**Background**

Makers of small assembled goods want a table-mounted four-axis SCARA robot arm that picks, places and presses parts. A separate controller already exists. We sell the arm to line builders, at about 3,000 a year.

**Goals**

- Carry 8 kg at most and 3 kg usually, with 700 mm reach and 200 mm vertical stroke.
- Sweep at least 240° about the base, and reach in to 260 mm from the first axis.
- With 3 kg: hand speed of 7 m/s at full stretch, 1 m/s vertically, 1,500°/s in roll. Heavier loads may move more slowly.
- Turn a part of 0.1 kg m² by half a turn in 0.6 s.
- Press down with 100 N.
- Return to a point within 0.03 mm in the plane.
- Hold the load when power fails.
- Survive an overrun at full speed without structural damage. A wearing part may be renewed.
- Let the user restrict the sweep of both swinging joints mechanically.

**Constraints**

- Cost matters: a middle-priced product.
- Mass at most 24 kg; height above the table at most 700 mm; base within 200 x 300 mm, mating plugs excluded.
- Table: four M8 bolts on a 150 mm square, the front pair 63 mm ahead of the first axis; two 6 mm locating pins, 150 mm apart and 66 mm behind it.
- Existing grippers clamp on 25 mm of a Ø20 h7 shaft end with a flat 1 mm deep, and need a 12 mm passage through it. This end must reach 30 mm below the mounting face.
- The controller drives four 200 V servo axes, 900 W in all, and has 24 V outputs and the safety stop circuit.
- Lines for the user, from base to second arm: fifteen 1 A wires, one RJ45 network line, one 4 mm and two 6 mm air tubes.
- Dry indoor use, IP20, two shifts a day; ISO 10218-1.

The designer's answer:

**What the elbow has to hold**

I split the 700 mm into 425 and 275 mm. With the elbow folded to 150° the hand comes in to √(425² + 275² − 2·425·275·cos 30°) = 232 mm. The shoulder gets ±132°.

The hard case is the elbow standing square while the shoulder turns. I estimate the second arm at 8 kg with its centre 130 mm out. At 420°/s (7.33 rad/s) and 3 kg, the elbow must hold 7.33² x 0.425 x (3 x 0.275 + 1.04) = 43 N m. With 8 kg that becomes 74 N m. I size the elbow for the first case and let the controller slow the shoulder to 300°/s for 8 kg, which asks 38 N m.

Stretched out with 3 kg, the shoulder swings about 4.6 kg m². With 8 kg at full reach its bearing carries a tilting moment of about 110 N m.

**Two swinging joints**

Both joints need a stiff reducer without backlash to return within 0.03 mm. I choose strain wave units with built-in crossed roller bearings, which also carry the arms.

- Shoulder: 400 W motor and a size 25 unit. The circular spline drives out, so the ratio is 81, and 420°/s needs 5,670 rpm of the motor's 6,000. The joint gives 63 N m rated and 137 peak. 137 / 4.6 = 30 rad/s², or full speed in 0.25 s.
- Elbow: 200 W motor and a size 20 unit at 50 to 1, 24 N m rated and 56 peak, so the 43 and 38 N m above may last only for moments. 720°/s takes the full 6,000 rpm, so there is no speed reserve.

The elbow motor could stand over the shoulder and drive through a belt. That moves 0.85 kg inward from 425 mm, which saves 0.15 kg m², about 3%, and adds a long elastic belt. I leave the motor on the elbow, shaft down in the second arm. The shoulder motor hangs inside the base column. Motor, flange and reducer stacked there put the first arm's underside 176 mm above the table.

**First arm and castings**

The first arm is straight and should be a closed tube against twist. A die casting of that form would need a core along its length. An extrusion has it already: 6063-T6, 102 x 53 mm, with 8 mm skins, 5 mm sides and a 10 mm middle web, sawn to 547 mm. The elbow's reducer and the shoulder's output flange seat on the web, milled to 9 mm there. Without its bores the section has about 0.92 x 10⁶ mm⁴, so 8 kg at the hand lowers the elbow by roughly 0.06 mm; the bores add to that. The second set-up rests on the seats cut in the first, so extrusion bow stays out of the axes.

Base and second arm have posts, pockets and a cable box. At 3,000 a year they earn a die each, in A380 with draft, and only seats, pads, post tops and holes are machined. The second arm is an open tray. Its side wall runs on at the full 61 mm height round the elbow, because all bending enters the flange there. The cover and the first arm's end caps are moulded in ABS. Motor plates, legs and panels are laser-cut steel. The joint flanges are turned from 6061-T6; on the two that carry motors, the motor's and the reducer's bores are cut in one chucking.

**One shaft that lifts and turns**

A separate screw beside a splined quill would need room for two shafts and a sliding bridge between them. I take a 20 mm ball screw spline with 20 mm lead and two rotating nuts. Its 14 mm bore is the gripper's passage, and its end is the Ø20 h7 seat.

The load and shaft weigh about 85 N. The 200 W lift motor turns the screw nut 1 to 1 through a 3 mm pitch belt and gives 175 N rated, 350 N peak. 1,100 mm/s needs 3,300 rpm. A 2 to 1 belt would need 6,600, more than the motor has.

Roll needs 0.1 kg m² x 34.9 rad/s² = 3.5 N m for the half turn in 0.6 s. A 100 W motor at 12 to 1 gives 3.4 N m rated and 10 peak, and runs at 4,000 rpm for 2,000°/s. In one stage, a 16-tooth pinion would need a 192-tooth wheel, Ø183 mm at 3 mm pitch, which is wider than the arm. So there are two belts, 20 to 80 and 16 to 48 teeth, over a countershaft. At peak torque they pull 87 and 262 N. The roll motor and the countershaft's bearings stand between the two runs of the lift belt, which keeps the arm narrow.

Braking the lift motor alone is not enough: 85 N x 20 mm / 2π = 0.27 N m would screw the shaft down through a free spline nut. Both motors therefore have 24 V brakes. When roll turns, the controller turns the screw nut with it.

The upper nut's carrier has 5.5 mm holes for M4 screws. It is tightened after the shaft has run through its stroke, so the shaft aligns the nuts.

**Stops and lines**

Shoulder and elbow have no brakes, so an overrun ends on hard urethane. At the shoulder an M10 screw head under the arm meets a curved buffer held on two more M10 heads. I estimate 125 J, a squeeze of 15 mm and 2 x 125 / 0.015 = 17 kN, against screws that shear at 42 kN. At the elbow I estimate 38 J and 10 kN, against 27 kN. Most of the 17 kN returns through the shoulder bearing, and that needs a test. Spare threaded holes take a second stop screw at the shoulder: 118° or 104° on one side. At the elbow a bare second screw would be overloaded: to stay under 27 kN, 38 J need 2 x 38 / 27,000 = 2.8 mm of give, which steel on steel doesn't have. So the second arm has a pocket 20° to each side of its stop block for a second block, which meets the same buffer at 152 - 20 = 132° and leaves 130° for use. Two such blocks, the same piece as the first, are to come in the box with their M5 screws (not in the model yet), and are bolted on from below with the cover in place.

Leading the lines through the joints would need hollow reducers with the motors set aside. Instead one conduit arches from the rear of the base to the second arm, its crown about 600 mm above the table with the first arm out to one side. I estimate 275° of twist per metre, for cables rated at 360°. Sockets stand on a rear plate and on a panel in the cover's top.

**Assembly and service**

The shoulder drive is built on its flange and lowered into the base. The first arm follows with the elbow reducer fitted, then the tray and the elbow motor. Next come shaft and spline nut, countershaft, roll motor, lift motor and upper nut. Plates slide in slots to tension the belts. The tested harness arrives on its panel and plugs in inside the base. A 5 mm pin through the first arm finds the zeros of both swinging joints, and a plug at each reducer admits grease. A buffer is renewed after a full-speed blow.

**Check against the brief**

- Payload and reach: met, 8 kg and 700 mm, with the shoulder slowed at 8 kg; the shoulder bearing's rating for the 110 N m of tilt and the stop's 17 kN is to be confirmed with its supplier.
- Stroke: met, 200 mm, with 2 mm left to the cushion at the top and 1.5 mm at the bottom. The shaft end reaches 44 mm below the mounting face.
- Sweep and inner reach: met, 264° and 232 mm. Folded in behind the base, the lowered shaft must be kept clear of the mating plugs by a barred zone in the controller.
- Speeds with 3 kg: met by the drives, 0.7 x 7.33 + 0.275 x 12.57 = 8.6 m/s, 1.1 m/s and 2,000°/s; the shoulder reducer must be cleared for 5,670 rpm.
- Half turn: met, 3.5 N m of 10 peak; repeated without pauses it would slightly exceed the rated torque.
- Press: met, 175 N rated.
- Return within 0.03 mm: to be tested. Seat errors may also tilt the shoulder by 0.4 mrad and the elbow by 0.6 more, by estimate; that affects height over the work area.
- Load held without power: met, by two brakes: 0.27 N m at each nut against 1.27 for the lift and 0.32 x 12 = 3.8 for roll. The swinging joints have no brakes and can be pushed by hand.
- Overrun: to be tested, above all the shoulder bearing, the bending of the stop screws, and the elbow's second block with the same blow as the first. In bending, 17 kN about 6 mm off the arm's face put some 1,600 N/mm² into a bare M10 thread, and the elbow's 10 kN, as far off, some 1,900 into an M8, above the 1,220 of class 12.9: the clamped heads' relief must be worked out, or the stop screws made thicker. The lift's overrun isn't shown: at 1.1 m/s, shaft and 3 kg bring 2.2 J, and the spinning nut and motor more, onto 2 mm of rubber at the top; the force on the collar is to be worked out.
- Restricted sweep: met, 118° or 104° at the shoulder by a second screw and 130° at the elbow by a second block, which is still to be added to the model. Both meet the main buffers; at the elbow 38 J squeeze the urethane by 8 mm, with 2 x 38 / 0.008 = 9.5 kN against 27 kN.
- Mass: met, 21 kg by estimate. Height: 554 mm over the raised shaft; the conduit stands at about 600 mm but rises as the shoulder swings back, so its highest point is to be tested. Base: met, 166 x 259 mm over its sockets.
- Table pattern: met, bolt holes on a 150 mm square from 63 mm ahead, pin holes 150 mm apart and 66 mm behind. Gripper seat: met, Ø20 h7 with a 1 mm flat, 29 mm free below the collar and a 14 mm bore.
- Controller: met, 400 + 200 + 200 + 100 = 900 W. User lines: met, with a 15-pole 1 A socket, an RJ45, one 4 mm and two 6 mm air unions at each end.
- IP20, two-shift life (above all the elbow's mean torque, to be worked out first over a usual cycle) and ISO 10218-1: to be tested.
- Volume: the processes suit 3,000 a year. Cost: not costed, which is due before release.

One tight place remains: at the bottom of the stroke the Ø40 upper collar dives into a Ø41.6 opening in the cover, with 0.8 mm all round. Whether the moulded cover sits that true over the shaft is to be worked out from the tolerances before the mould is cut, and tried on the first ones.

design.py (build123d, millimetres) builds the pieces and their assembly, and ends with product, the parts list, where each made piece names the folder of its shop programs. Its other words: bodies: what moves as one, the first standing still; joins: how the copies of a body hold; joints: a tree, each at 0 in the pose drawn; couples: gears, screws, belts and cables; cables: drawn only; order: each copy with the way it comes from, and how far; show: about six seconds of the product at work; stands: false if it is held, hung or bolted down; mounted: what a wall, door or bench holds; in_place: wound, tied or threaded where it sits; yearly: how many are made in a year; spec: the ratings, loads, sizes and flows of such a product; drives: what moves each axis; tools: tool points with their payload; unit: two parts of one bought reducer or screw; tolerances: datums, sizes and fits that matter, by piece. Part 1 of 4:

FILE: design.py
"""Four-axis SCARA robot: 8 kg, 700 mm reach, 200 mm stroke.

Pieces of the arms are drawn in their link's frame: x along the link from its axis, z the height above the table.
"""
import math
from functools import cache

from build123d import *


# ---- axes and pose
ARM1, ARM2, STROKE, LEAD = 425, 275, 200, 20
J1_POSE, J2_POSE, J3_POSE = -75, 112, -7  # J1 from straight ahead (-y), J3 from the top of the stroke
J1_RANGE, J2_RANGE, J4_RANGE = 132, 150, 360
J1_OVER, J2_OVER = 1.5, 2  # on to the buffers of the hard stops
J1_RATIO, J2_RATIO = 81, 50  # J1 is driven out by the circular spline of an 80 to 1 gear

# ---- threads: pitch, clearance hole, and the cap screw's head and key
PITCH = {3: 0.5, 4: 0.7, 5: 0.8, 6: 1, 8: 1.25, 10: 1.5, 12: 1.5}
CORE = {3: 2.5, 4: 3.3, 5: 4.2, 6: 5, 8: 6.8, 10: 8.5, 12: 10.5}
CLEAR = {3: 3.4, 4: 4.5, 5: 5.5, 6: 6.6}
CAP = {3: (5.5, 2.5), 4: (7, 3), 5: (8.5, 4), 6: (10, 5), 8: (13, 6), 10: (16, 8)}
BUTTON = {3: (5.7, 1.65, 2), 4: (7.6, 2.2, 2.5), 5: (9.5, 2.75, 3)}
CLINCH_HOLE, STUD_D, LUG_T, LUG_L = 5.4, 4, 0.8, 15  # for M4 clinch nuts; the earth studs and their lugs
PLAY, EASY_PLAY = 0.03, 0.1  # of a spigot in its bore; the larger one in the castings
PIN_D, PIN_L, PIN_DEPTH, PIN_DRILL, PIN_MATE = 5, 10, 6, 4.8, 5.1  # the dowels that clock the main joints, and the zero pin
PARALLEL = 0.02  # of the seats of J1 and J2 to the faces that base and first arm stand on
KEY_GRIP = 0.02  # a P9 seat is this much narrower than its key
BREAK, STOCK, DRAFT = 0.5, 0.5, 1  # lead-in chamfer, machining stock, die draft
LEG_T, SHEET, PLATE = 2, 3, 4

# ---- bought units, all
FRAME60 = dict(side=60, corner=80, flange=6.5, circle=70, spigot=50, shaft=14, out=30, key=5, key_depth=3, keyway=9.3)  # 60 mm servo frame
FRAME40 = dict(side=40, corner=54, flange=6, circle=46, spigot=30, shaft=8, out=25, key=3, key_depth=1.8, keyway=5.4)  # 40 mm servo frame, whose makers key its 8 shaft 3 wide
KEY_L, KEY_BACK = 16, 9.5  # the motors' DIN 6885 keys, and their middle from the shaft's end
MOTOR_LENGTH = {"J1": 99, "J2": 70, "J3": 110, "J4": 101}
BRAKED = ("J3", "J4")  # with either nut free, the load would screw the shaft down
ENCODER, SPIGOT_H, SEAL_SQUEEZED = 20, 3, 1.2  # O-rings of 1.5 cord
GEAR25 = dict(od=110, ring=22, circle=102, hub=85, high=36, hub_circle=77, screw=4, cup=63, seal=88)  # silk hat strain wave unit, size 25
GEAR20 = dict(od=90, ring=21, circle=84, hub=70, high=31, hub_circle=62, screw=3, cup=51, seal=72)  # the same, size 20
HUB_SEAL = {85: 66, 70: 53}
NUT_BODY, NUT_FLANGE, NUT_FLANGE_T, NUT_CIRCLE = 48, 64, 6, 56  # both nuts of the 20 x 20 ball screw spline
SPLINE_SEAT, SPLINE_CIRCLE, SPLINE_Z, SPLINE_LENGTH = 36, 30, 199, 59
SCREW_SEAT, SCREW_CIRCLE, SCREW_Z, SCREW_LENGTH = 39.5, 31, 288, 45

# ---- base
FOOT_W, FOOT_FRONT, FOOT_REAR, FOOT_Z, FOOT_TOP, FOOT_R = 166, -72, 96, 6, 24, 5
BOLT_PITCH, BOLT_FRONT, BOLT_HOLE, PAD = 150, -63, 9, 19  # four M8 table bolts on a 150 square
REFERENCE_D, REFERENCE_Y, REFERENCE_PAD = 6, 66, 12  # two H7 holes for the table's locating pins, one round and one diamond
COLUMN_R, COLUMN_TOP_R, SHOULDER_Z, BASE_TOP, BASE_WALL = 70.7, 69.6, 147, 156, 4
BOX_W, BOX_REAR, BOX_TOP = 116, 165, 150  # cable box behind the column
PORT_W, PORT_H, PORT_Z, PORT_FACE, PORT_RIM = 72, 92, 80, 166, 10  # its window
CONDUIT_Y, FITTING_HOLE = 125, 32.5
RING_D, RING_T, RING_CIRCLE, CUP_D, CUP_FLOOR, CUP_SEAT = 133, 10, 123, 115, 12, 17
RING_TOP = BASE_TOP + RING_T
GEAR1_Z = RING_TOP - GEAR25["ring"]
MOTOR1_Z = GEAR1_Z - CUP_FLOOR
OUTPUT_D, OUTPUT_Z = 108, 171
J1_STOP_R, J1_STOP_Z, J1_STOP_PITCH = 82, 164.5, 14  # the circle of dog and buffer, the buffer's shelf 1.5 under the dog, and the degrees between places for screws
J1_BUFFER_W, J1_BUFFER_H, SHELF_W, SHELF_BOSS_R, SHELF_BOSS_Z = 28, 10, 22, 8.5, 140  # the shelf is cored from the box, but for the bosses of the buffer's two screws
BOTTOM_T, BOTTOM_TAP, RING_TAP, PORT_WALL, MOTOR_TAP = 2, 8.5, 9, 8, 7
PLUG_D, PLUG_L, PLUG_ROOM = 12, 8, 18  # the grease plugs, through which the wave generators' screws are reached

# ---- first arm
ARM_W, ARM_H, ARM_Z, ARM_END, ARM_EDGE = 102, 53, 176, 61, 3
ARM_WALL, ARM_SKIN, ARM_WEB, ARM_BEAD, BEAD_T = 5, 8, 10, 16, 12  # the section's inside
ARM_TOP, ARM_MID = ARM_Z + ARM_H, ARM_Z + ARM_H / 2
WEB_TOP, WEB_UNDER = ARM_MID + ARM_WEB / 2 - STOCK, ARM_MID - ARM_WEB / 2 + STOCK
ARM_BORE = GEAR20["od"]
CAP_DEPTH, CAP_WALL, CAP_PROUD, CAP_SCREW, CAP_TAP = 26, 1.7, 3, 45.5, 9.5
CAP_PEG, PEG_D, PEG_L, PEG_HOLE, PEG_DEPTH = 39, 2.5, 4, 3.5, 7  # a peg on one side lets a cap go on one way only
CAP_ROWS = [(0, ARM_W / 2, 0, 0, ARM_EDGE), (9, 48.3, 0.9, 0.7, 3.2), (17, 43.5, 1.8, 2.3, 3.6), (22.5, 37.8, 2.5, 3.6, 4.4), (CAP_DEPTH, 32, 3, 4.5, 5)]  # height, half width, fall of the two sides, corner
CAP_BEVEL, CAP_BEVEL_ANGLE, CAP_POCKET = 13, 30, 11.5  # the facet on the access cover's side, and the width of the screws' pockets
LID_T, LID_W, LID_R, LID_TUCK, LID_SCREW = 1, 94, 63, 3, (46, 27)
J2_STOP_R, J2_STOP_SPREAD, J2_BUFFER_W, J2_BUFFER_H = 98, 6, 24, 9  # the buffer's circle, and its two screws in degrees from the arm's middle
STOP_TAP = (ARM_H + ARM_WEB) / 2  # every stop screw is threaded in both skin and web

# ---- second arm
TRAY_Z, RIM_Z, LIP_Z, FLOOR = 239, 289, 301, 3.5
TRAY_BOTTOM, TRAY_RIM, LIP_R = (59.3, 49.5), (59.8, 58.8), 58.1  # radii about J2 and about the shaft
SLANT_X, SLANT, KNEE_R = 17, 48.5, 35  # where the cover's edge runs down to the underside
STEP_D, STEP_Z, NECK_D, NECK_Z, KEEL_W, KEEL_Z, KEEL_X = 78, 216, 56, 200, 44, 234, 148
LOBE_L, LOBE_W, LOBE_Z, LOBE_BEVEL = 54, 62, 217, 9
FLANGE2_D, FLANGE2_Z, FLANGE2_SPIGOT, FLANGE2_CIRCLE = 113, 235, 100, 90
MOTOR2_Z, SEAT2_T, SEAT2_HOLE = 250, 6, 65
J2_STOP_X, J2_STOP_L, J2_STOP_W, J2_STOP_T = 90, 28, 20, 10
J2_STOP_SUNK, STOP_PAD = 4, 9  # the stop block is let into a pad of the floor, which takes the blow
J2_STOP_STEP = 20  # degrees from the stop block to the place on each side for a second one, which restricts that side of J2 to 130 degrees
J2_STOP_HEAD, J2_STOP_TAP = (9.5, 5.5), 8  # the counterbores for the blocks' M5 screws, and their thread in the floor
SPLINE_FLANGE_Z, CARRIER_T = 229, 8
ROLL_PLATE_Z, LIFT_PLATE_Z, POST_D = 272, 294, 10
POST_TAP, NUT_TAP, CAMERA_TAP, EARTH_TAP, SIDE_TAP = 10, 7.5, 5.5, 7, 11.5
COVER_WALL, BAND, BAND_DEPTH = 2.7, 10.5, 1.2
# the cover's sections: height, tail, nose, half width, corner radius at the tail and at the nose
COVER = [(239, -94.5, 337.5, 62.5, 57, 62), (302, -68, 335, 60, 54, 59.5), (320, -59.5, 315.5, 59.1, 53, 55), (340, -50, 293, 57.7, 51.5, 49), (360, -40.3, 268.5, 55.8, 50, 43),
         (380, -30, 241.5, 53.4, 48, 38), (395, -21.5, 219.5, 51.3, 46, 34), (406, -13.4, 202, 49.2, 44, 31), (413, -5.5, 188.5, 46.6, 41, 29), (417, 1.5, 177.5, 43, 38, 27), (419, 9, 167, 37, 33, 24)]
COVER_TOP = COVER[-1][0]
BOSS_R, BOSS_TOP_R, BOSS_BORE, BOSS_STEP, BOSS_TOP = 25, 23, 41.6, 371.5, 387.5
SCOOP_R, SCOOP_Z, SCOOP_FALL = 43, 349, 30  # its floor falls forward, and has this height at the shaft
MOUND_X, MOUND_R, MOUND_Z, MOUND_FOOT = 169, 11, 421, 13  # ahead of the window, with flanks at 45 degrees
CONDUIT_X, NICHE_R, NICHE_Z = -8, 25, 370  # the conduit's fitting stands in a niche
SIDE_SCREWS = [(13, 246, 60.9), (140, 296, 59), (244, 296, 59)]  # along, height, seat from the middle
WINDOW_X, WINDOW_L, WINDOW_W, PANEL_Z, PANEL_W, TAB_Z, TAB_X, TAB_W = 131, 66, 60, 411, 72, 363, 28, 56
BAY_L, BAY_W, BAY_LAP = 34, 19, 2  # the window's bay for the network socket, and the panel's lap under it
LEG_X, LEG_L, LEG_FOOT, LEG_SCREW_Z, LEG_TIE_Z = 71, 32, 51, 399, 317
TIE_W, TIE_T, TIE_HEAD, TIE_EYE, TIE_EYE_T = 3.6, 1.2, (6.4, 8.8, 4.6), 4.4, 1.8  # cable ties with a screw eye, which hold their bundle 3.8 off the sheet
HARNESS_D, BOARD_BUNDLE_D, LEADS_D, TIE_POST = 13, 8, 6, 60  # the bundles, and the standoffs of the two ties ahead of the gyro board's plugs

# ---- shaft
SHAFT_D, SHAFT_BORE, SHAFT_Z, SHAFT_LENGTH, TOOL_END, GROOVE_TURN = 20, 14, 149, 398, 29, 72  # tool seat 20 h7
COLLAR_D, COLLAR_T, COLLAR_SCREW, COLLAR_SEAT, COLLAR_NOTCH, COLLAR_SLIT, COLLAR_TURN = 40, 10, 14.5, 4.5, 7.5, 1.5, -133
COLLAR_Z, DOG_D, DOG_L, DOG_SCREW_L = (TOOL_END, SHAFT_LENGTH - COLLAR_T), 3.5, 2.5, 12  # each collar's M5 set screw stands with its dog point in a cross hole
CUSHION_D, CUSHION_T, DROP_CUSHION_T = 34, 2, 5
HAT_FLANGE, HAT_WALL, HAT_LIP, HAT_GAP = 3, 1.5, 4, 0.5  # the bottom stop stands still over the screw nut

# ---- belts. Low-backlash GT tooth forms: pitch line over the pulley, belt's back, the gap's depth, its bottom radius, the tip radius
GT, FLANK = {3: (0.38, 0.89, 1.14, 0.85, 0.25), 5: (0.57, 1.31, 1.93, 1.44, 0.46)}, 15
LIFT_BELT = dict(pitch=3, teeth=190, small=54, large=54, width=9, z=286.5)  # pulls 50 N at peak thrust
ROLL_BELT1 = dict(pitch=3, teeth=94, small=20, large=80, width=9, z=266)  # 87 N at peak torque, of about 180 allowed
ROLL_BELT2 = dict(pitch=5, teeth=70, small=16, large=48, width=15, z=252)  # 262 N, of about 420
PINION_Z, PINION_H, WHEEL_H, JOURNAL, KEY_DEPTH, COUNTER_TAP = 243, 18, 10, 10, 1.8, 10
BEARING_OD, BEARING_W, BEARING_GAP, HOUSING_CIRCLE = 26, 8, 12, 43  # 6000 ball bearings
WAVE_ID, WAVE_OD, WAVE_T, WAVE_H = 21.4, 25.6, 0.3, 1.4  # a wave washer, 3.2 high when free, preloads them with 40 N through the upper outer ring, which slides
BOARD_L, BOARD_W, BOARD_T, BOARD_R, BOARD_X, BOARD_POST = 40, 64, 1.6, 2, 220, 6  # gyro board

# ---- conduit: its line in the upright plane through both ends (the body it follows, along from the base end, height, slope)
CONDUIT_D, CONDUIT_BORE = 31, 25.5
FITTING_H, FITTING_SOCKET, FITTING_THREAD_L = 34, 16, 12
GROMMET_D, GROMMET_T, GROMMET_Z, GROMMET_ROOM = 31, 12, 3, 10.5  # the fitting's cap squeezes its grommet onto the lines
CONDUIT_LINE = [("base", -1, 300, 90), ("base", 15, 430, 74), ("arm 1", 241, 581, 0), ("arm 1", 463, 481, -62)]

UP = (Align.CENTER, Align.CENTER, Align.MIN)
DOWN = (Align.CENTER, Align.CENTER, Align.MAX)


def tan(degrees):
    return math.tan(math.radians(degrees))


def polar(r, degrees, x=0):
    return x + r * math.cos(math.radians(degrees)), r * math.sin(math.radians(degrees))


def circle_of(d, count, start=0, x=0):
    return [polar(d / 2, start + 360 * k / count, x) for k in range(count)]


def both_sides(points):
    return [(x, side * y) for x, y in points for side in (1, -1)]


def at(points, z):
    return [(x, y, z) for x, y in points]


def pitch_r(teeth, pitch):
    return teeth * pitch / (2 * math.pi)


def tip_r(teeth, pitch):
    return pitch_r(teeth, pitch) - GT[pitch][0]


def centres(belt):
    """The distance between the pulleys at which the belt is taut."""
    r1, r2, c = pitch_r(belt["small"], belt["pitch"]), pitch_r(belt["large"], belt["pitch"]), belt["teeth"] * belt["pitch"] / 3
    for _ in range(30):
        a = math.asin((r2 - r1) / c)
        c = (belt["teeth"] * belt["pitch"] - r1 * (math.pi - 2 * a) - r2 * (math.pi + 2 * a)) / (2 * math.cos(a))
    return round(c, 2)


LIFT_X = ARM2 - centres(LIFT_BELT)
COUNTER_X = ARM2 - centres(ROLL_BELT2)
ROLL_X = COUNTER_X - centres(ROLL_BELT1)

# ---- hole patterns
TABLE_BOLTS = [(x, y) for x in (-BOLT_PITCH / 2, BOLT_PITCH / 2) for y in (BOLT_FRONT, BOLT_FRONT + BOLT_PITCH)]
REFERENCE_HOLES = [(x, REFERENCE_Y) for x in (-BOLT_PITCH / 2, BOLT_PITCH / 2)]
BOTTOM_SCREWS = [(side * x, y) for x, y in ((52, -52), (60, 44), (BOX_W / 2 + 3.5, 148)) for side in (1, -1)]
PORT_SCREWS = [(x * (PORT_W + PORT_RIM) / 2, y * (PORT_H / 2 - 4)) for x in (1, -1) for y in (1, -1)]
RING_SCREWS = circle_of(RING_CIRCLE, 12, 15)
GEAR1_SCREWS, HUB1_SCREWS = circle_of(GEAR25["circle"], 12), circle_of(GEAR25["hub_circle"], 16, 11.25)
GEAR2_SCREWS, HUB2_SCREWS = circle_of(GEAR20["circle"], 12), circle_of(GEAR20["hub_circle"], 16, 11.25)
MOTOR60_SCREWS, MOTOR40_SCREWS = circle_of(FRAME60["circle"], 4, 45), circle_of(FRAME40["circle"], 4, 45)
FLANGE2_SCREWS, NUT_SCREWS, HOUSING_SCREWS = circle_of(FLANGE2_CIRCLE, 8, 22.5), circle_of(NUT_CIRCLE, 6, 30), circle_of(HOUSING_CIRCLE, 4, 45)
BASE_DOWEL, ARM_DOWEL, TRAY_DOWEL = polar(RING_CIRCLE / 2, 120), (GEAR25["hub_circle"] / 2, 0), (-FLANGE2_CIRCLE / 2, 0)
# With J1 or J2 at zero, a 5 h6 pin with a diamond point goes through the first arm, from under an access cover, down into the base or up into the second arm
# J3 is zeroed on its top stop and J4 by the flat at the tool end.
ZERO_ANGLE = 30
BASE_ZERO, TRAY_ZERO = polar(RING_CIRCLE / 2, 90 - ZERO_ANGLE), polar(RING_CIRCLE / 2, ZERO_ANGLE)
ARM_ZEROS = [polar(RING_CIRCLE / 2, 180 - ZERO_ANGLE), polar(RING_CIRCLE / 2, ZERO_ANGLE, ARM1)]
J1_BUFFER_ANGLE = 180 - J1_RANGE - J1_OVER - math.degrees(2 * math.asin((CAP[10][0] + J1_BUFFER_W) / 4 / J1_STOP_R))  # from a buffer's middle to the centre of each nose
J2_BUFFER_ANGLE = 180 - J2_RANGE - J2_OVER - math.degrees(math.asin((J2_STOP_W + J2_BUFFER_W) / 2 / J2_STOP_R))
J1_STOPS = [polar(J1_STOP_R, 90 - side * J1_STOP_PITCH) for side in (1, -1)]
J1_DOGS = [polar(J1_STOP_R, k * J1_STOP_PITCH) for k in range(-2, 3)]  # the dog stands in the middle one; a second dog in another restricts that side to 118 or 104 degrees
J2_STOPS = both_sides([polar(J2_STOP_R, 180 - J2_STOP_SPREAD)])
J2_STOP_SCREWS = [(J2_STOP_X + x, 0) for x in (-7, 7)]
J2_STOP_TURNS = (0, J2_STOP_STEP, -J2_STOP_STEP)
J2_STOP_TAPS = [polar(x, turn) for turn in J2_STOP_TURNS for x, _ in J2_STOP_SCREWS]
LIFT_POSTS, LEG_POSTS = both_sides([(44, 44), (98, 44)]), both_sides([(LEG_X - 9, 45), (LEG_X + 9, 45)])
ROLL_POSTS, COUNTER_POSTS, CARRIER_POSTS = both_sides([(119, 41), (138, 41)]), both_sides([(163, 44), (204, 44)]), both_sides([(226, 45), (280, 46)])
TIE_POSTS = both_sides([(0, 44)])  # on the countershaft's plate
BOARD_SCREWS = both_sides([(-15, 27.5), (15, 27.5)])
CAMERA_HOLES, CAMERA_PAD = both_sides([(226, 42), (256, 42)]), (241, 42, 46, 12, 1.5)  # pads under the nose: place, length, width, height
EARTH_HOLE = (280, -46)  # for the tool's earth lead, under the nose
TOP_SCREWS = both_sides([(72, 25)])
LEG_SCREWS = (-10, 10)
LEG_NUTS = [(x, z) for z in (LEG_SCREW_Z, LEG_TIE_Z) for x in LEG_SCREWS]  # for the user panel and for the harness's ties
# the lines in the conduit and their diameters, as they lie in the two rings of holes of its grommets
OUTER_LINES = {"J3 power": 5, "blue air": 6, "network": 5, "J4 power": 5, "J2 power": 5, "J2 encoder": 3.5, "user wires": 6, "board": 5, "white air": 6}
INNER_LINES = {"thin air": 4, "earth": 2.5, "J4 encoder": 3.5, "J3 encoder": 3.5}
LINES = {name: (d, place) for lines, circle, start in ((OUTER_LINES, 19.2, 0), (INNER_LINES, 6.6, 45)) for (name, d), place in zip(lines.items(), circle_of(circle, len(lines), start))}
# user panel and connector plate: where the sockets stand, and a stud for each earth wire with the way that its lug points
PANEL_AT = dict(dsub=(120, -21), rj45=(119, 26), button=(110, -1), lamp=(126, -3), air4=(140, 2), air6=[(154, -17), (146, 18)], earth={(159, 1): 90})
PORT_AT = dict(dsub=(-17, 22), rj45=(21, 22), air4=(0, -34), air6=[(-23, -34), (23, -34)], round=[(-19, -5), (19, -5)], earth={(-8, 38): 180, (8, 38): 0})
DSUB_CUT, DSUB_REAR, DSUB_SCREWS = (30.5, 13, 2.1), (27.5, 10.7, 2.6), 33.3  # IEC 60807 shell A, mounted from the front: width, height and corner of the cut-out and of the rear shell
RJ45_CUT, RJ45_SCREWS = (16.5, 14), 24  # RJ45 panel coupler
RJ45_DEPTH, RJ45_JACK, RJ45_PLUG_L = 28, 13, 29  # the coupler behind its flange, each of its jacks, and a plug with its boot
INLINE, INLINE_Y, INLINE_Z, INLINE_L = {"Power": (12, 33), "User": (16, 20), "Signal": (18, -24)}, 88, 50, 25  # the harness's plugs in the base: poles and x
AIR = {4: (10, 12), 6: (12, 14)}  # bulkhead unions by tube: thread, hexagon
BUTTON_THREAD, LAMP_THREAD, SOCKET_THREAD = 12, 8, 20


# ---- features that recur
def tapped(d, depth, through=False):
    """A tapped hole at each current location, with the drill three pitches deeper."""
    Cylinder(d / 2, depth, align=DOWN, mode=Mode.SUBTRACT)
    if not through:
        Cylinder(CORE[d] / 2, depth + 3 * PITCH[d], align=DOWN, mode=Mode.SUBTRACT)


def bored(d, depth, lead_in=BREAK):
    Cylinder(d / 2, depth, align=DOWN, mode=Mode.SUBTRACT)
    if lead_in:
        Cone(d / 2 - 0.5, d / 2 + lead_in, lead_in + 0.5, align=DOWN, mode=Mode.SUBTRACT)


def reamed(depth):
    """A blind dowel hole at each current location, with the drill a little deeper."""
    bored(PIN_D, depth, 0)
    bored(PIN_DRILL, depth + 1.5, 0)


def turned(outline):
    """A solid of revolution about z through the points (radius, z)."""
    with BuildPart() as body:
        with BuildSketch(Plane.XZ):
            Polygon(*outline, align=None)
        revolve(axis=Axis.Z)
    return body.part


def drafted(x, y, r, z0, z1, angle=DRAFT):
    """A boss of radius r at z1 that widens toward z0."""
    plane = Plane((x, y, z0), z_dir=(0, 0, z1 - z0))
    return Solid.make_cone(r + abs(z1 - z0) * tan(angle), r, abs(z1 - z0), plane)


def slab(x0, x1, y0, y1, z0, z1, r, angle=DRAFT):
    """A round-cornered block that has these sizes at z0 and narrows toward z1."""
    with BuildSketch(Plane(((x0 + x1) / 2, (y0 + y1) / 2, z0), x_dir=(1, 0, 0), z_dir=(0, 0, z1 - z0))) as foot:
        RectangleRounded(x1 - x0, y1 - y0, r)
    return tapered(foot.sketch, z1 - z0, angle)


def tapered(sketch, height, angle):
    block = Solid.extrude(sketch.face(), (0, 0, height))
    if not angle:
        return block
    sides = [f for f in block.faces() if abs(f.normal_at().Z) < 0.01]
    return block.draft(sides, Plane(sketch.face().center(), z_dir=(0, 0, height)), angle).solid()


def arc_slot(r, middle, half, width):
    """Round-ended, on a circle about the origin, half degrees to each side of middle."""
    with BuildSketch() as slot:
        with BuildLine() as path:
            CenterArc((0, 0), r, middle - half, 2 * half)
        SlotArc(path.edge(), width)
    return slot.sketch


def plan(z, tail, nose, half, r_tail, r_nose):
    """A level section of the cover."""
    with BuildSketch(Plane.XY.offset(z)) as section:
        with Locations(((tail + nose) / 2, 0)):
            Rectangle(nose - tail, 2 * half)
        fillet(section.vertices().group_by(Axis.X)[0], r_tail)
        fillet([v for v in section.vertices() if v.X > nose - 0.01], r_nose)
    return section.sketch


def stadium(z, r_tail, r_nose, length=ARM2):
    """A level section of the tray: two circles and their tangents."""
    a = math.degrees(math.acos((r_tail - r_nose) / length))
    with BuildSketch(Plane.XY.offset(z)) as section:
        with BuildLine():
            Line(polar(r_tail, -a), polar(r_nose, -a, length))
            ThreePointArc(polar(r_nose, -a, length), (length + r_nose, 0), polar(r_nose, a, length))
            Line(polar(r_nose, a, length), polar(r_tail, a))
            ThreePointArc(polar(r_tail, a), (-r_tail, 0), polar(r_tail, -a))
        make_face()
    return section.sketch


def lofted(sections, ruled=True):
    return Solid.make_loft([s.wire() for s in sections], ruled)


def under_edge(offset, front=420, low=190):
    """From the side: what lies under and ahead of the cover's edge, moved out by offset."""
    x = SLANT_X - offset / math.sin(math.radians(SLANT))
    with BuildSketch() as side:
        Polygon((x + (low - TRAY_Z) / tan(SLANT), low), (front, low), (front, RIM_Z + offset), (x + (RIM_Z + offset - TRAY_Z) / tan(SLANT), RIM_Z + offset), align=None)
        fillet(side.vertices().group_by(Axis.Y)[-1].sort_by(Axis.X)[0], KNEE_R + offset)
    return side.face()


def across(face, half=150):
    return Solid.extrude(Plane.XZ.offset(-half) * face, (0, -2 * half, 0))


# ---- base: die casting
def shelf(width, z0, z1):
    """The arc behind the column that carries the J1 buffer, with this width at z1."""
    return Pos(0, 0, z1) * tapered(arc_slot(J1_STOP_R, 90, J1_BUFFER_ANGLE, width), z0 - z1, -2)


def base_room():
    """What the core leaves free: column, cable box and the buffer's shelf."""
    r, half, roof = COLUMN_R - BASE_WALL, BOX_W / 2 - BASE_WALL, BOX_TOP - 4
    with BuildPart() as room:
        add(drafted(0, 0, r - (BASE_TOP - 6 - FOOT_Z) * tan(DRAFT), FOOT_Z, BASE_TOP - 6))
        add(slab(-half, half, 0, BOX_REAR - BASE_WALL, FOOT_Z, roof, 7))
        add(shelf(SHELF_W - 2 * BASE_WALL, roof - 1, J1_STOP_Z - BASE_WALL))
        add([drafted(x, y, 4.4, BASE_TOP, BASE_TOP - 15, 2) for x, y in RING_SCREWS + [BASE_DOWEL, BASE_ZERO]], mode=Mode.SUBTRACT)
        add([drafted(x, y, SHELF_BOSS_R, J1_STOP_Z, SHELF_BOSS_Z, 2) for x, y in J1_STOPS], mode=Mode.SUBTRACT)
    return room.part


def foot_pockets():
    """The foot is cored from below."""
    with BuildPart() as pockets:
        for x0, x1 in ((27, FOOT_W / 2 - 3.5), (3.5 - FOOT_W / 2, -27)):
            add(slab(x0, x1, FOOT_FRONT + 3.5, FOOT_REAR - 3.5, FOOT_Z, FOOT_TOP - 4.5, 2.5, 3))
        add(drafted(0, 0, COLUMN_R + 0.3, FOOT_TOP, FOOT_Z - 1, 2), mode=Mode.SUBTRACT)
        add(slab(-BOX_W / 2 - 1, BOX_W / 2 + 1, 0, BOX_REAR, FOOT_TOP, FOOT_Z - 1, 5, 2), mode=Mode.SUBTRACT)
        add([slab(x - 11.5, x + 11.5, y - 11.5, y + 11.5, FOOT_TOP, FOOT_Z - 1, 5, 2) for x, y in TABLE_BOLTS], mode=Mode.SUBTRACT)
        add([drafted(x, y, 4.6, FOOT_TOP, FOOT_Z - 1, 2) for x, y in BOTTOM_SCREWS[:4]], mode=Mode.SUBTRACT)
        add([drafted(x, y, REFERENCE_PAD / 2 + 0.5, FOOT_TOP, FOOT_Z - 1, 2) for x, y in REFERENCE_HOLES], mode=Mode.SUBTRACT)
    return pockets.part


def port_window():
    return Plane((0, PORT_FACE, PORT_Z), x_dir=(1, 0, 0), z_dir=(0, -1, 0)) * slab(-PORT_W / 2, PORT_W / 2, -PORT_H / 2, PORT_H / 2, 0, 9, 4, 3)


@cache
def cast_base():
    half = FOOT_W / 2
    with BuildPart() as base:
        add(slab(-half, half, FOOT_FRONT, FOOT_REAR, FOOT_Z, FOOT_TOP, FOOT_R))
        fillet(base.edges().group_by(Axis.Z)[-1], 3)
        with BuildPart() as column:
            with BuildSketch(Plane.XZ):
                with BuildLine():
                    Polyline((RING_D / 2 + 0.3, BASE_TOP + STOCK), (0, BASE_TOP + STOCK), (0, FOOT_Z), (COLUMN_R, FOOT_Z), (COLUMN_TOP_R, SHOULDER_Z))
                    TangentArc((COLUMN_TOP_R, SHOULDER_Z), (RING_D / 2 + 0.3, BASE_TOP + STOCK), tangent=(COLUMN_TOP_R - COLUMN_R, SHOULDER_Z - FOOT_Z))
                make_face()
                Polygon((60, FOOT_TOP - 4), (COLUMN_R + 2, FOOT_TOP - 4), (COLUMN_R + 1.8, FOOT_TOP + 0.2), (COLUMN_R + 0.5, FOOT_TOP + 1.1), (COLUMN_R - 0.3, FOOT_TOP + 3), (60, FOOT_TOP + 3), align=None)  # blend
            revolve(axis=Axis.Z)
            with BuildSketch(Plane.YZ):  # the foot's front face runs through the blend
                Polygon((FOOT_FRONT - 5, FOOT_Z), (FOOT_FRONT, FOOT_Z), (FOOT_FRONT + 22 * tan(DRAFT), FOOT_Z + 22), (FOOT_FRONT - 5, FOOT_Z + 22), align=None)
            extrude(amount=half, both=True, mode=Mode.SUBTRACT)
        with BuildPart() as box:
            add(slab(-BOX_W / 2, BOX_W / 2, 0, BOX_REAR, FOOT_Z, BOX_TOP, 9, 0.6))
            fillet(box.edges().group_by(Axis.Z)[-1], 4)
        add(Plane((0, BOX_REAR - 2.5, PORT_Z), x_dir=(1, 0, 0), z_dir=(0, 1, 0)) * slab(-PORT_W / 2 - PORT_RIM - 0.5, PORT_W / 2 + PORT_RIM + 0.5, -PORT_H / 2 - PORT_RIM, PORT_H / 2 + PORT_RIM, 0, PORT_FACE - BOX_REAR + 2.5, 4, 5))
        add([slab(x, x + PAD, y, y + PAD, FOOT_Z, -STOCK, FOOT_R, 3) for x in (-half, half - PAD) for y in (FOOT_FRONT, FOOT_REAR - PAD)])  # corner pads
        add([drafted(x, y, REFERENCE_PAD / 2, FOOT_Z, -STOCK, 3) for x, y in REFERENCE_HOLES])
        add([drafted(x, y, 4.4, FOOT_Z, FOOT_TOP - 4, 2) for x, y in BOTTOM_SCREWS[4:]])  # lugs for the bottom plate
        add(shelf(SHELF_W, BOX_TOP - 4, J1_STOP_Z + STOCK))
        add(Pos(0, 0, BOX_TOP - 1) * tapered(arc_slot(COLUMN_TOP_R, 90, J1_BUFFER_ANGLE, 9), 4.5, 3))  # the web between shelf and column
        add([base_room(), foot_pockets()], mode=Mode.SUBTRACT)
        add([port_window(), *base_cored_holes()], mode=Mode.SUBTRACT)
    return base.part


def base_cored_holes():
    return [drafted(0, 0, CUP_D / 2 - 1.2, BASE_TOP + 1, BASE_TOP - 16, 2), drafted(0, CONDUIT_Y, FITTING_HOLE / 2, BOX_TOP + 1, BOX_TOP - 5, 3),
            *(drafted(x, y, 3.6, FOOT_TOP + 1, -1, 1.2) for x, y in TABLE_BOLTS), *(drafted(x, y, 2.1, FOOT_TOP + 1, -1, 1.2) for x, y in REFERENCE_HOLES),
            *(drafted(x, y, 3.3, J1_STOP_Z + 1, SHELF_BOSS_Z - 1, 1.2) for x, y in J1_STOPS)]


def port_plane(y=PORT_FACE):
    return Plane((0, y, PORT_Z), x_dir=(-1, 0, 0), z_dir=(0, 1, 0))


def make_base():
    with BuildPart() as base:
        add(cast_base())
        Box(400, 400, 5, align=DOWN, mode=Mode.SUBTRACT)  # the pads are faced
        with Locations((0, 0, BASE_TOP)):
            Cylinder(COLUMN_TOP_R + 1, 5, align=UP, mode=Mode.SUBTRACT)
            bored(CUP_D, CUP_SEAT)
        with Locations(*at(RING_SCREWS, BASE_TOP)):
            tapped(4, RING_TAP)
        with Locations(*at([BASE_DOWEL, BASE_ZERO], BASE_TOP)):
            reamed(PIN_DEPTH)
        with Locations((0, 0, J1_STOP_Z)):
            Box(400, 400, 5, align=UP, mode=Mode.SUBTRACT)  # and so is the shelf
        with Locations(*at(J1_STOPS, J1_STOP_Z)):
            tapped(10, J1_STOP_Z - SHELF_BOSS_Z, through=True)
        with Locations(*at(TABLE_BOLTS, FOOT_TOP + 1)):
            bored(BOLT_HOLE, FOOT_TOP + 2, 0)
        with Locations(*at(REFERENCE_HOLES, FOOT_TOP + 1)):
            bored(REFERENCE_D, FOOT_TOP + 2, 0)
        with Locations(*(Pos(x, y, FOOT_Z) * Rot(180, 0, 0) for x, y in BOTTOM_SCREWS)):
            tapped(4, BOTTOM_TAP)
        with Locations(*(port_plane().location * Pos(x, y) for x, y in PORT_SCREWS)):
            tapped(4, PORT_WALL, through=True)
    return base.part


# ---- first arm: extrusion with a middle web, on which both reducers seat
def arm_voids():
    """The corners of the two chambers, each with a bead for the stop screws."""
    side, inner = ARM_W / 2 - ARM_WALL, ARM_H / 2 - ARM_SKIN
    half = [(side, ARM_WEB / 2), (side, inner), (ARM_BEAD / 2 + 4, inner), (ARM_BEAD / 2, ARM_H / 2 - BEAD_T)]
    return [[(way * x, way * y) for x, y in half + [(-x, y) for x, y in half[::-1]]] for way in (1, -1)]


def arm_section():
    with BuildSketch() as section:
        RectangleRounded(ARM_W, ARM_H, ARM_EDGE)
        for corners in arm_voids():
            Polygon(*corners, align=None, mode=Mode.SUBTRACT)
        fillet([v for void in section.face().inner_wires() for v in void.vertices()], 1)
    return section.sketch


ARM_ENDS = ((-ARM_END, -1), (ARM1 + ARM_END, 1))  # and the way that each faces
ARM_TOP_TAPS = both_sides([LID_SCREW])
ARM_UNDER_TAPS = both_sides([(ARM1 - LID_SCREW[0], LID_SCREW[1])])


def make_arm_1():
    under = Rot(180, 0, 0)
    with BuildPart() as arm:
        extrude(Plane.YZ.offset(-ARM_END) * Pos(0, ARM_MID) * arm_section(), amount=ARM1 + 2 * ARM_END, dir=(1, 0, 0))
        with Locations((0, 0, ARM_TOP), (ARM1, 0, ARM_TOP)):
            bored(ARM_BORE, ARM_TOP - WEB_TOP)
        with Locations(Pos(0, 0, ARM_Z) * under, Pos(ARM1, 0, ARM_Z) * under):
            bored(ARM_BORE, WEB_UNDER - ARM_Z)
        with Locations(*at(HUB1_SCREWS, WEB_TOP)):
            bored(CLEAR[4], ARM_WEB, 0)
        with Locations((*ARM_DOWEL, WEB_TOP)):
            bored(PIN_MATE, ARM_WEB, 0)
        with Locations(*at(ARM_ZEROS, ARM_TOP)):
            bored(PIN_D, ARM_H, 0)
        with Locations(*(Pos(ARM1 + x, y, WEB_TOP) for x, y in GEAR2_SCREWS)):
            tapped(3, ARM_WEB, through=True)
        with Locations((0, 0, WEB_TOP)):
            bored(PLUG_ROOM, ARM_WEB, 0)
        with Locations((ARM1, 0, WEB_TOP)):
            tapped(PLUG_D, ARM_WEB, through=True)
        with Locations(*(Pos(ARM1 + x, y, ARM_TOP) for x, y in J2_STOPS)):
            tapped(8, STOP_TAP + 0.5, through=True)
        with Locations(*(Pos(x, y, ARM_Z) * under for x, y in J1_DOGS)):
            tapped(10, STOP_TAP + 0.5, through=True)
        with Locations(*at(ARM_TOP_TAPS, ARM_TOP), *(Pos(x, y, ARM_Z) * under for x, y in ARM_UNDER_TAPS)):
            tapped(4, ARM_SKIN + 0.5, through=True)
        for x, out in ARM_ENDS:
            with Locations(*(Pos(x, y, ARM_MID) * Rot(0, 90 * out, 0) for y in (CAP_SCREW, -CAP_SCREW))):
                tapped(4, CAP_TAP)
            with Locations(Pos(x, -CAP_PEG, ARM_MID) * Rot(0, 90 * out, 0)):
                add(turned([(0, 0), (0, -PEG_DEPTH), (PEG_HOLE / 2, PEG_HOLE / 2 * tan(31) - PEG_DEPTH), (PEG_HOLE / 2, 0)]), mode=Mode.SUBTRACT)
    return arm.part


def cap_body(wall):
    """The end cap's outside, or with wall its room. It stands on its mouth; +y is the side of the access cover."""
    sections = []
    for z, half, low, high, r in CAP_ROWS:
        y0, y1 = -ARM_H / 2 + low + wall, ARM_H / 2 + CAP_PROUD - high - wall
        with BuildSketch(Plane.XY.offset(z - wall * z / CAP_DEPTH)) as section:
            with Locations((0, (y0 + y1) / 2)):
                RectangleRounded(2 * (half - wall), y1 - y0, max(r - wall, 0.5))
        sections.append(section.sketch)
    with BuildPart() as body:
        add(lofted(sections, ruled=False))
        split(bisect_by=Plane((0, ARM_H / 2 - CAP_BEVEL, CAP_DEPTH), z_dir=(0, tan(CAP_BEVEL_ANGLE), 1)).offset(-wall), keep=Keep.BOTTOM)
    return body.part


def cap_pocket(side, more, z):
    """The recess for a screw's head, open to the side."""
    x0, x1 = sorted((side * (CAP_SCREW - 4.2 - more), side * (ARM_W / 2 + 12)))
    return slab(x0 - 0.5, x1 + 0.5, -CAP_POCKET / 2 - more, CAP_POCKET / 2 + more, CAP_DEPTH + 1, z, 4.6 + more, 1)


def make_end_cap():
    with BuildPart() as cap:
        add(cap_body(0))
        with BuildPart(mode=Mode.SUBTRACT):
            add(cap_body(CAP_WALL))
            add(slab(CAP_PEG - PEG_D / 2 - 0.45, CAP_SCREW, -PEG_D / 2 - 0.45, PEG_D / 2 + 0.45, CAP_DEPTH, -1, 1.5, 0.5), mode=Mode.SUBTRACT)  # the peg's rib
            for side in (1, -1):
                add(cap_pocket(side, CAP_WALL, -1), mode=Mode.SUBTRACT)
        for side in (1, -1):
            add(cap_pocket(side, 0, 2), mode=Mode.SUBTRACT)
        with Locations((CAP_SCREW, 0, 2), (-CAP_SCREW, 0, 2)):
            bored(CLEAR[4], 2, 0)
        add(drafted(CAP_PEG, 0, PEG_D / 2, 0, -PEG_L))
    return cap.part


# ---- second arm: die-cast tray
def lip_r(z):
    return LIP_R - (z - TRAY_Z) * tan(DRAFT)


def lobe(wall, top):
    """Behind the step under the nose, with a bevel at its rear; with wall, the room inside it."""
    with BuildPart() as block:
        add(slab(ARM2 - LOBE_L + wall, ARM2 - 2.5 * wall, wall - LOBE_W / 2, LOBE_W / 2 - wall, top, LOBE_Z + wall, 4, 2 + wall / 4))
        split(bisect_by=Plane((ARM2 - LOBE_L + LOBE_BEVEL, 0, LOBE_Z), z_dir=(1, 0, 1)).offset(wall))
    return block.part


def tray_room():
    """The inside, before posts and ribs."""
    floor, step = TRAY_Z + FLOOR, SPLINE_FLANGE_Z + STOCK
    with BuildPart() as room:
        add(lofted([stadium(floor, 53, 46.6), stadium(RIM_Z - 7, 53.7, 53.7), stadium(LIP_Z + 2, 54.1, 54.1)]))
        add(drafted(0, 0, FLANGE2_SPIGOT / 2 + 4.2, TRAY_Z, MOTOR2_Z + SEAT2_T, 2), mode=Mode.SUBTRACT)
        add(slab(KEEL_X + FLOOR, ARM2, FLOOR - KEEL_W / 2, KEEL_W / 2 - FLOOR, floor + 0.5, KEEL_Z + FLOOR, 6, 10))
        add(slab(-70, 17.5, -70, 70, TRAY_Z, MOTOR2_Z + SEAT2_T, 1, 2), mode=Mode.SUBTRACT)
        add(drafted(ARM2, 0, STEP_D / 2 - 4.6, floor + 0.5, STEP_Z + 4.5, 2))
        add(lobe(4, floor + 0.5))
        add(drafted(ARM2, 0, NUT_BODY / 2 + 3.2, STEP_Z, step, 2), mode=Mode.SUBTRACT)  # the nut's seat, on six ribs
        for k in range(len(NUT_SCREWS)):
            add(Pos(ARM2, 0) * Rot(0, 0, 30 + 60 * k) * slab(NUT_BODY / 2 - 2, STEP_D / 2 - 1, -4.3, 4.3, STEP_Z, step, 2, 2), mode=Mode.SUBTRACT)
        add(drafted(ARM2, 0, NUT_BODY / 2 - 1.1, step + 1, NECK_Z - 1, 1.2))
    return room.part


def j2_pocket():
    return drafted(0, 0, FLANGE2_SPIGOT / 2 - 0.9, TRAY_Z - 1, MOTOR2_Z - STOCK, 2) + slab(-SEAT2_HOLE / 2, SEAT2_HOLE / 2, -SEAT2_HOLE / 2, SEAT2_HOLE / 2, MOTOR2_Z - 1, MOTOR2_Z + SEAT2_T + 0.01, 10, 3)


def stop_pocket(more=0.1):
    """Cast to size for the J2 stop block."""
    x, y = J2_STOP_L / 2 + more + 0.1, J2_STOP_W / 2 + more + 0.1
    return slab(J2_STOP_X - x, J2_STOP_X + x, -y, y, TRAY_Z - 1, TRAY_Z + J2_STOP_SUNK + more - 0.1, 1.5 + more)


def under_nose():
    """Keel, step and neck."""
    with BuildPart() as boss:
        z = TRAY_Z + 1
        add(turned([(0, z), (0, NECK_Z), (NECK_D / 2 - 0.8, NECK_Z), (NECK_D / 2 - 0.2, NECK_Z + 0.6), (NECK_D / 2 + 0.2, STEP_Z), (STEP_D / 2 - 3.5, STEP_Z), (STEP_D / 2 - 0.6, STEP_Z + 3.5), (STEP_D / 2, z)]).moved(Pos(ARM2, 0)))
        add(lobe(0, z))
        with BuildPart() as cheeks:
            add(slab(ARM2 - 15, ARM2 + 9, -STEP_D / 2 - 1.2, STEP_D / 2 + 1.2, z, STEP_Z + 0.6, 4.5, 2))
            chamfer(cheeks.edges().group_by(Axis.Z)[0], 3)
            split(bisect_by=Plane((ARM2 - 15 + LOBE_BEVEL, 0, LOBE_Z), z_dir=(1, 0, 1)))
        add(slab(KEEL_X - 1, ARM2 - 30, -KEEL_W / 2 - 1, KEEL_W / 2 + 1, z, KEEL_Z, 9, 30))
        x, y, length, width, high = CAMERA_PAD
        for side in (1, -1):
            add(slab(x - length / 2, x + length / 2, side * y - width / 2, side * y + width / 2, z, TRAY_Z - high, 3, 10))
    return boss.part


TRAY_POSTS = [(LIFT_POSTS + LEG_POSTS, LIFT_PLATE_Z), (ROLL_POSTS + COUNTER_POSTS, ROLL_PLATE_Z), (CARRIER_POSTS, LIP_Z)]


def mid_wall():
    return lofted([stadium(TRAY_Z + 0.5, 56, 48), stadium(RIM_Z - 7, 56, 55.5), stadium(LIP_Z + 2, 56, 55.5)])


def tray_posts():
    """Posts, each tied to the wall, bosses for the cover's screws, ribs on the floor and the stop's pad."""
    low, rib, posts = TRAY_Z + FLOOR - 1, ROLL_POSTS[0][0], [(x, y, top) for points, top in TRAY_POSTS for x, y in points if y > 0]
    with BuildPart() as half:
        add([drafted(x, y, POST_D / 2 - 0.5, low, top + STOCK, 0.8) for x, y, top in posts])
        add([slab(x - 2.3, x + 2.3, y, 58, low, top - 4, 1.2, 0.8) for x, y, top in posts]
            + [slab(x - 5, x + 5, 49.5, 60, low, LIP_Z - 1, 2.5, 0.8) for x, _, _ in SIDE_SCREWS[1:]])
        add([slab(44, COUNTER_X - 10, 25.4, 28.6, low, low + 6, 1.2, 3), slab(rib - 1.7, rib + 1.7, -3, 58, low, low + 6, 1.2, 3), *(drafted(x, y, 4.2, low, low + 6, 3) for x, y in CAMERA_HOLES[2:3])])
        add([slab(J2_STOP_X - J2_STOP_L / 2 - 5, J2_STOP_X + J2_STOP_L / 2 + 5, -10, J2_STOP_W / 2 + 5, low, TRAY_Z + STOP_PAD, 4, 2), drafted(*TRAY_ZERO, 5.5, low, TRAY_Z + STOP_PAD, 2)])
        add(Rot(0, 0, J2_STOP_STEP) * slab(J2_STOP_X - J2_STOP_L / 2 - 5, J2_STOP_X + J2_STOP_L / 2 + 5, -J2_STOP_W / 2 - 15, J2_STOP_W / 2 + 3, low, TRAY_Z + STOP_PAD, 4, 2))  # for a second block
        add(mid_wall(), mode=Mode.INTERSECT)
        split(bisect_by=Plane.XZ, keep=Keep.BOTTOM)
    return [half.part, half.part.mirror(Plane.XZ)]


@cache
def cast_tray():
    edge = across(under_edge(0))
    with BuildPart() as skin:
        add(lofted([stadium(TRAY_Z, TRAY_BOTTOM[0] - 1, TRAY_BOTTOM[1] - 1.5), stadium(TRAY_Z + 1.5, *TRAY_BOTTOM), stadium(RIM_Z, *TRAY_RIM)]))
        add(edge, mode=Mode.INTERSECT)
    with BuildPart() as lip:  # stands inside the cover, and carries the side walls at full height round the J2 seat
        add(tapered(stadium(TRAY_Z, LIP_R, LIP_R), LIP_Z - 1 - TRAY_Z, DRAFT))
        add(tapered(plan(TRAY_Z, -90, 0, 57.2, 52, 5), FLOOR, 8))  # closes the tail
        add(edge, mode=Mode.SUBTRACT)
    with BuildPart() as tray:
        add(skin.part)
        add(lip.part)
        add(under_nose())
        add(tray_room(), mode=Mode.SUBTRACT)
        add(tray_posts())
        add([drafted(x, y, 4.5, TRAY_Z + FLOOR - 1, TRAY_Z + J2_STOP_SUNK + J2_STOP_TAP, 2) for x, y in J2_STOP_TAPS])
        add([j2_pocket(), *(Rot(0, 0, turn) * stop_pocket() for turn in J2_STOP_TURNS)], mode=Mode.SUBTRACT)
    return tray.part


def side_screw_places(y=None):
    return [Pos(x, side * (y or seat), z) * Rot(-side * 90, 0, 0) for x, z, seat in SIDE_SCREWS for side in (1, -1)]

def make_arm_2():
    under = Rot(180, 0, 0)
    with BuildPart() as tray:
        add(cast_tray())
        with Locations(Pos(0, 0, TRAY_Z) * under):
            bored(FLANGE2_SPIGOT, MOTOR2_Z - TRAY_Z)
        with Locations((ARM2, 0, SPLINE_FLANGE_Z)):
            Cylinder(NUT_FLANGE / 2 + 1, 2, align=UP, mode=Mode.SUBTRACT)
            bored(NUT_BODY, SPLINE_FLANGE_Z - NECK_Z)
        for points, top in TRAY_POSTS:
            with Locations(*at(points, top)):
                Cylinder(POST_D / 2, 1, align=UP, mode=Mode.SUBTRACT)
                tapped(4, POST_TAP)
        with Locations(*(Pos(ARM2 + x, y, SPLINE_FLANGE_Z) for x, y in NUT_SCREWS)):
            tapped(4, NUT_TAP)
        with Locations(*at(J2_STOP_TAPS, TRAY_Z + J2_STOP_SUNK + J2_STOP_TAP)):
            tapped(5, J2_STOP_TAP + 1, through=True)
        for points, d in ((FLANGE2_SCREWS, CLEAR[5]), ([TRAY_DOWEL], PIN_MATE), ([TRAY_ZERO], PIN_D)):
            with Locations(*at(points, MOTOR2_Z + SEAT2_T)):
                bored(d, MOTOR2_Z + SEAT2_T - TRAY_Z, 0)
        with Locations(*(Pos(x, y, TRAY_Z - CAMERA_PAD[4]) * under for x, y in CAMERA_HOLES)):
            tapped(4, CAMERA_TAP)
        with Locations(Pos(*EARTH_HOLE, TRAY_Z) * under):
            tapped(3, EARTH_TAP)
        with Locations(*side_screw_places(LIP_R + 1)):
            tapped(4, SIDE_TAP, through=True)
    return tray.part


# ---- cover: one moulding, parted along the crease above its edge
def cover_at(z):
    """The section at that height: straight up to the crease, then on curves through the given rows."""
    def rate(k):
        return [(b - a) / (COVER[k + 1][0] - COVER[k][0]) for a, b in zip(COVER[k], COVER[k + 1])]

    def slope(k):
        return [2 * p * q / (p + q) for p, q in zip(rate(max(k - 1, 1)), rate(min(k, len(COVER) - 2)))]

    k = sum(row[0] < z for row in COVER[1:-1])
    step = COVER[k + 1][0] - COVER[k][0]
    t, ends = (z - COVER[k][0]) / step, (slope(k), slope(k + 1)) if k else (rate(0), rate(0))
    return [a + (b - a) * t * t * (3 - 2 * t) + step * t * (1 - t) * (p * (1 - t) - q * t) for a, b, p, q in zip(COVER[k], COVER[k + 1], *ends)]


def cover_rows(wall, count=16):
    """Sections at even steps along the surface, moved in by wall square to it."""
    crease, fall = COVER[1][0], [math.hypot(k / count, 0.2) - 0.2 for k in range(count, -1, -1)]
    rows = []
    for z in [TRAY_Z] + [COVER_TOP - (COVER_TOP - crease) * f / fall[0] - wall * (1 - 0.55 * f / fall[0]) for f in fall]:
        near = [(cover_at(z + wall * math.sin(a)), wall * math.cos(a)) for a in (math.pi * j / 60 for j in range(-30, 31))]
        tail, nose, half, r_tail, r_nose = (way * min(way * row[i] - d for row, d in near) for i, way in enumerate((-1, 1, 1, 1, 1), 1))
        rows.append((z, tail, nose, half, r_tail, r_nose))
    return rows


@cache
def cover_body(wall):
    """The cover as a solid; with wall, the room inside it."""
    rows = cover_rows(wall)
    with BuildPart() as body:
        add(lofted([plan(*r) for r in rows[:2]]))
        add(lofted([plan(*r) for r in rows[1:]], ruled=False))
        with Locations((MOUND_X, 0, MOUND_Z - wall)):
            Cone(MOUND_R - wall * tan(22.5) + MOUND_FOOT, MOUND_R - wall * tan(22.5), MOUND_FOOT, align=DOWN)
        with BuildPart(mode=Mode.SUBTRACT) as scoop:
            add(drafted(ARM2, 0, SCOOP_R - 4.5 + wall, COVER_TOP + 1, SCOOP_Z - 30, 5))
            split(bisect_by=Plane((ARM2, 0, SCOOP_Z), z_dir=(tan(SCOOP_FALL), 0, 1)).offset(-wall))
            fillet(scoop.faces().filter_by(GeomType.PLANE).sort_by(Axis.Z)[0].edges(), 3 + wall)
        with BuildPart(mode=Mode.SUBTRACT) as niche:
            add(slab(CONDUIT_X - 90, CONDUIT_X + NICHE_R + 1.7 + wall, -NICHE_R - 1.7 - wall, NICHE_R + 1.7 + wall, COVER_TOP + 1, NICHE_Z - wall, NICHE_R + 1.5 + wall, 2))
            fillet(niche.edges().group_by(Axis.Z)[0], 2 + wall)
        part = wall / COVER_WALL
        r, top = BOSS_R - wall, BOSS_TOP_R - 0.3 - part * (BOSS_TOP_R - 0.3 - BOSS_BORE / 2)
        add(turned([(0, 310), (r + 0.5, 310), (r - 0.4, BOSS_STEP - 0.5 - wall), (top + 0.3, BOSS_STEP + 1 - wall), (top, BOSS_TOP), (0, BOSS_TOP)]).moved(Pos(ARM2, 0)))
    return body.part


def cover_band():
    """The facet that leans in along the cover's edge."""
    (z0, _, _, w0, *_), (z1, _, _, w1, *_) = COVER[:2]
    lean = (w0 - w1) / (z1 - z0)
    side = Plane((0, -w1 - (z1 - RIM_Z) * lean, RIM_Z), x_dir=(1, 0, 0), z_dir=(0, -1, lean))
    ends = [(-BAND_DEPTH * 1.25, -BAND / 4), (BAND_DEPTH * 0.22, BAND * 1.22)]  # out of the side, and up from the edge
    flank = Solid.make_loft([(side * Pos(0, -RIM_Z, out) * under_edge(up, ARM2, TRAY_Z - 9)).outer_wire() for out, up in ends], True)
    (r0, h0), (r1, h1) = [(-p.Y, p.Z) for p in (side.from_local_coords((0, up, out)) for out, up in ends)]
    with BuildPart() as nose:
        with BuildSketch(Plane.YZ.offset(ARM2)):
            Polygon((-r0, h0), (-r1, h1), (-r1 - 3, h1), (-r1 - 3, h0), align=None)
        revolve(axis=Axis((ARM2, 0, 0), (0, 0, 1)), revolution_arc=180)
    return [flank, flank.mirror(Plane.XZ), nose.part]


def cover_recesses():
    """Seats and holes of the six side screws."""
    seat = turned([(0, -3.3), (2.2, -3.3), (2.3, 0), (4.1, 0), (4.3, 3), (0, 3)])
    return [place * seat for place in side_screw_places()]


@cache
def make_cover():
    with BuildPart() as cover:
        add(cover_body(0))
        with BuildPart(mode=Mode.SUBTRACT):
            add(cover_body(COVER_WALL))
            with BuildSketch(*(Plane.YZ.offset(x) for x, _, _ in SIDE_SCREWS)):  # pads that lie on the tray's lip
                Polygon((lip_r(TRAY_Z - 1) + 0.02, TRAY_Z - 1), (65, TRAY_Z - 1), (65, 320), (lip_r(320) + 0.02, 320), align=None)
                mirror(about=Plane.YZ)
            extrude(amount=5, both=True, mode=Mode.SUBTRACT)
            add([drafted(x, y, 3.6, COVER_TOP, PANEL_Z + SHEET, 3) for x, y in TOP_SCREWS], mode=Mode.SUBTRACT)  # stand on the user panel
        add(across(under_edge(0.4)), mode=Mode.SUBTRACT)
        add(cover_band(), mode=Mode.SUBTRACT)
        for (x, y), length, width, r in (((WINDOW_X, 0), WINDOW_L, WINDOW_W, 5), (PANEL_AT["rj45"], BAY_L, BAY_W, 3)):
            add(slab(x - length / 2, x + length / 2, y - width / 2, y + width / 2, MOUND_Z + 1, PANEL_Z, r, 0), mode=Mode.SUBTRACT)
        with Locations((CONDUIT_X, 0, NICHE_Z + 1)):
            bored(42, 5, 0)
        with Locations(*at(TOP_SCREWS, COVER_TOP)):
            bored(CLEAR[4], 6, 0)
        add(cover_recesses(), mode=Mode.SUBTRACT)
    return cover.part


# ---- flanges of the two main drives; outlines are (radius, height)
def motor_seal_seat(face, way):
    """The recess for the O-ring round a motor's spigot, and the lead-in of the bore under it."""
    bore, floor = FRAME60["spigot"] / 2, face + way * SEAL_SQUEEZED
    return [(bore + 2, face), (bore + 2, floor), (bore + 0.3, floor), (bore, floor + way * 0.3)]


def flange1_outline():
    cup, ring, pocket, bore, seat, high, c = (CUP_D - EASY_PLAY) / 2, RING_D / 2, GEAR25["od"] / 2, FRAME60["spigot"] / 2, BASE_TOP - MOTOR1_Z, RING_TOP - MOTOR1_Z, BREAK
    seal = motor_seal_seat(0, 1)
    return [seal[0], (cup - c, 0), (cup, c), (cup, seat), (ring, seat), (ring, high - c), (ring - c, high), (pocket + c, high), (pocket, high - c), (pocket, CUP_FLOOR), (bore, CUP_FLOOR), *seal[:0:-1]]


def make_j1_motor_flange():
    with BuildPart() as flange:
        add(turned(flange1_outline()))
        with Locations(*at(RING_SCREWS, RING_TOP - MOTOR1_Z)):
            CounterBoreHole(CLEAR[4] / 2, 3.75, 4.5, RING_T)
        with Locations(*at([BASE_DOWEL, BASE_ZERO], RING_TOP - MOTOR1_Z)):
            bored(PIN_MATE, RING_T, 0)
        with Locations(*at(GEAR1_SCREWS, CUP_FLOOR)):
            tapped(4, CUP_FLOOR, through=True)
        with Locations(*(Pos(x, y) * Rot(180, 0, 0) for x, y in MOTOR60_SCREWS)):  # blind, since they lie under the grease room
            tapped(4, MOTOR_TAP)
    return flange.part


def output_outline():
    disc, hub, pocket, room, c = OUTPUT_D / 2, (ARM_BORE - PLAY) / 2, GEAR25["hub"] / 2, GEAR25["cup"] / 2, BREAK
    rim, seat, high = ARM_Z - 0.3 - OUTPUT_Z, GEAR1_Z + GEAR25["high"] - OUTPUT_Z, WEB_UNDER - OUTPUT_Z
    return [(pocket + c, 0), (disc - c, 0), (disc, c), (disc, rim), (hub, rim), (hub, high - c), (hub - c, high), (PLUG_D / 2, high), (PLUG_D / 2, high - PLUG_L), (room, high - PLUG_L), (room, seat), (pocket, seat), (pocket, c)]


def make_j1_output_flange():
    with BuildPart() as flange:
        add(turned(output_outline()))
        with Locations(*at(HUB1_SCREWS, WEB_UNDER - OUTPUT_Z)):
            Hole(CLEAR[4] / 2)
        with Locations((*ARM_DOWEL, WEB_UNDER - OUTPUT_Z)):
            reamed(PIN_DEPTH)
    return flange.part


def flange2_outline():
    disc, spigot, pocket, bore, c = FLANGE2_D / 2, (FLANGE2_SPIGOT - EASY_PLAY) / 2, GEAR20["hub"] / 2, FRAME60["spigot"] / 2, BREAK
    rim, seat, high = TRAY_Z - 0.3 - FLANGE2_Z, WEB_TOP + GEAR20["high"] - FLANGE2_Z, MOTOR2_Z - FLANGE2_Z
    return [(pocket + c, 0), (disc - c, 0), (disc, c), (disc, rim), (spigot, rim), (spigot, high - c), (spigot - c, high), *motor_seal_seat(high, -1), (bore, seat), (pocket, seat), (pocket, c)]


def make_j2_motor_flange():
    high = MOTOR2_Z - FLANGE2_Z
    with BuildPart() as flange:
        add(turned(flange2_outline()))
        with Locations(*at(HUB2_SCREWS, high)):
            CounterBoreHole(CLEAR[3] / 2, 3, 3.5)
        with Locations(*at(MOTOR60_SCREWS, high)):
            tapped(4, MOTOR_TAP)
        with Locations(*at(FLANGE2_SCREWS, high)):
            tapped(5, high, through=True)
        with Locations((*TRAY_DOWEL, high)):
            reamed(PIN_DEPTH)
    return flange.part


# ---- pulleys and the countershaft of J4
@cache
def toothed(teeth, pitch):
    """A pulley's section, with one gap on x: round bottoms, straight flanks and rounded tips."""
    _, _, depth, bottom, tip = GT[pitch]
    r, square = tip_r(teeth, pitch), Vector(polar(1, 90 + FLANK))
    middle = r - depth + bottom
    land = FLANK + math.degrees(math.asin((bottom + tip + middle * square.X) / (r - tip)))
    foot, shoulder, crest = Vector(middle, 0) + square * bottom, Vector(polar(r - tip, land)) - square * tip, polar(r, land)
    with BuildLine() as tooth:
        Line(foot, shoulder)
        TangentArc(shoulder, crest, tangent=shoulder - foot)
        mirror(about=Plane.XZ)
        ThreePointArc((foot.X, -foot.Y), (r - depth, 0), foot)
        ThreePointArc(crest, polar(r, 180 / teeth), polar(r, 360 / teeth - land))
    with BuildSketch() as section:
        with BuildLine():
            add([edge.rotate(Axis.Z, 360 * k / teeth) for k in range(teeth) for edge in tooth.edges()])
        make_face()
    return section.sketch
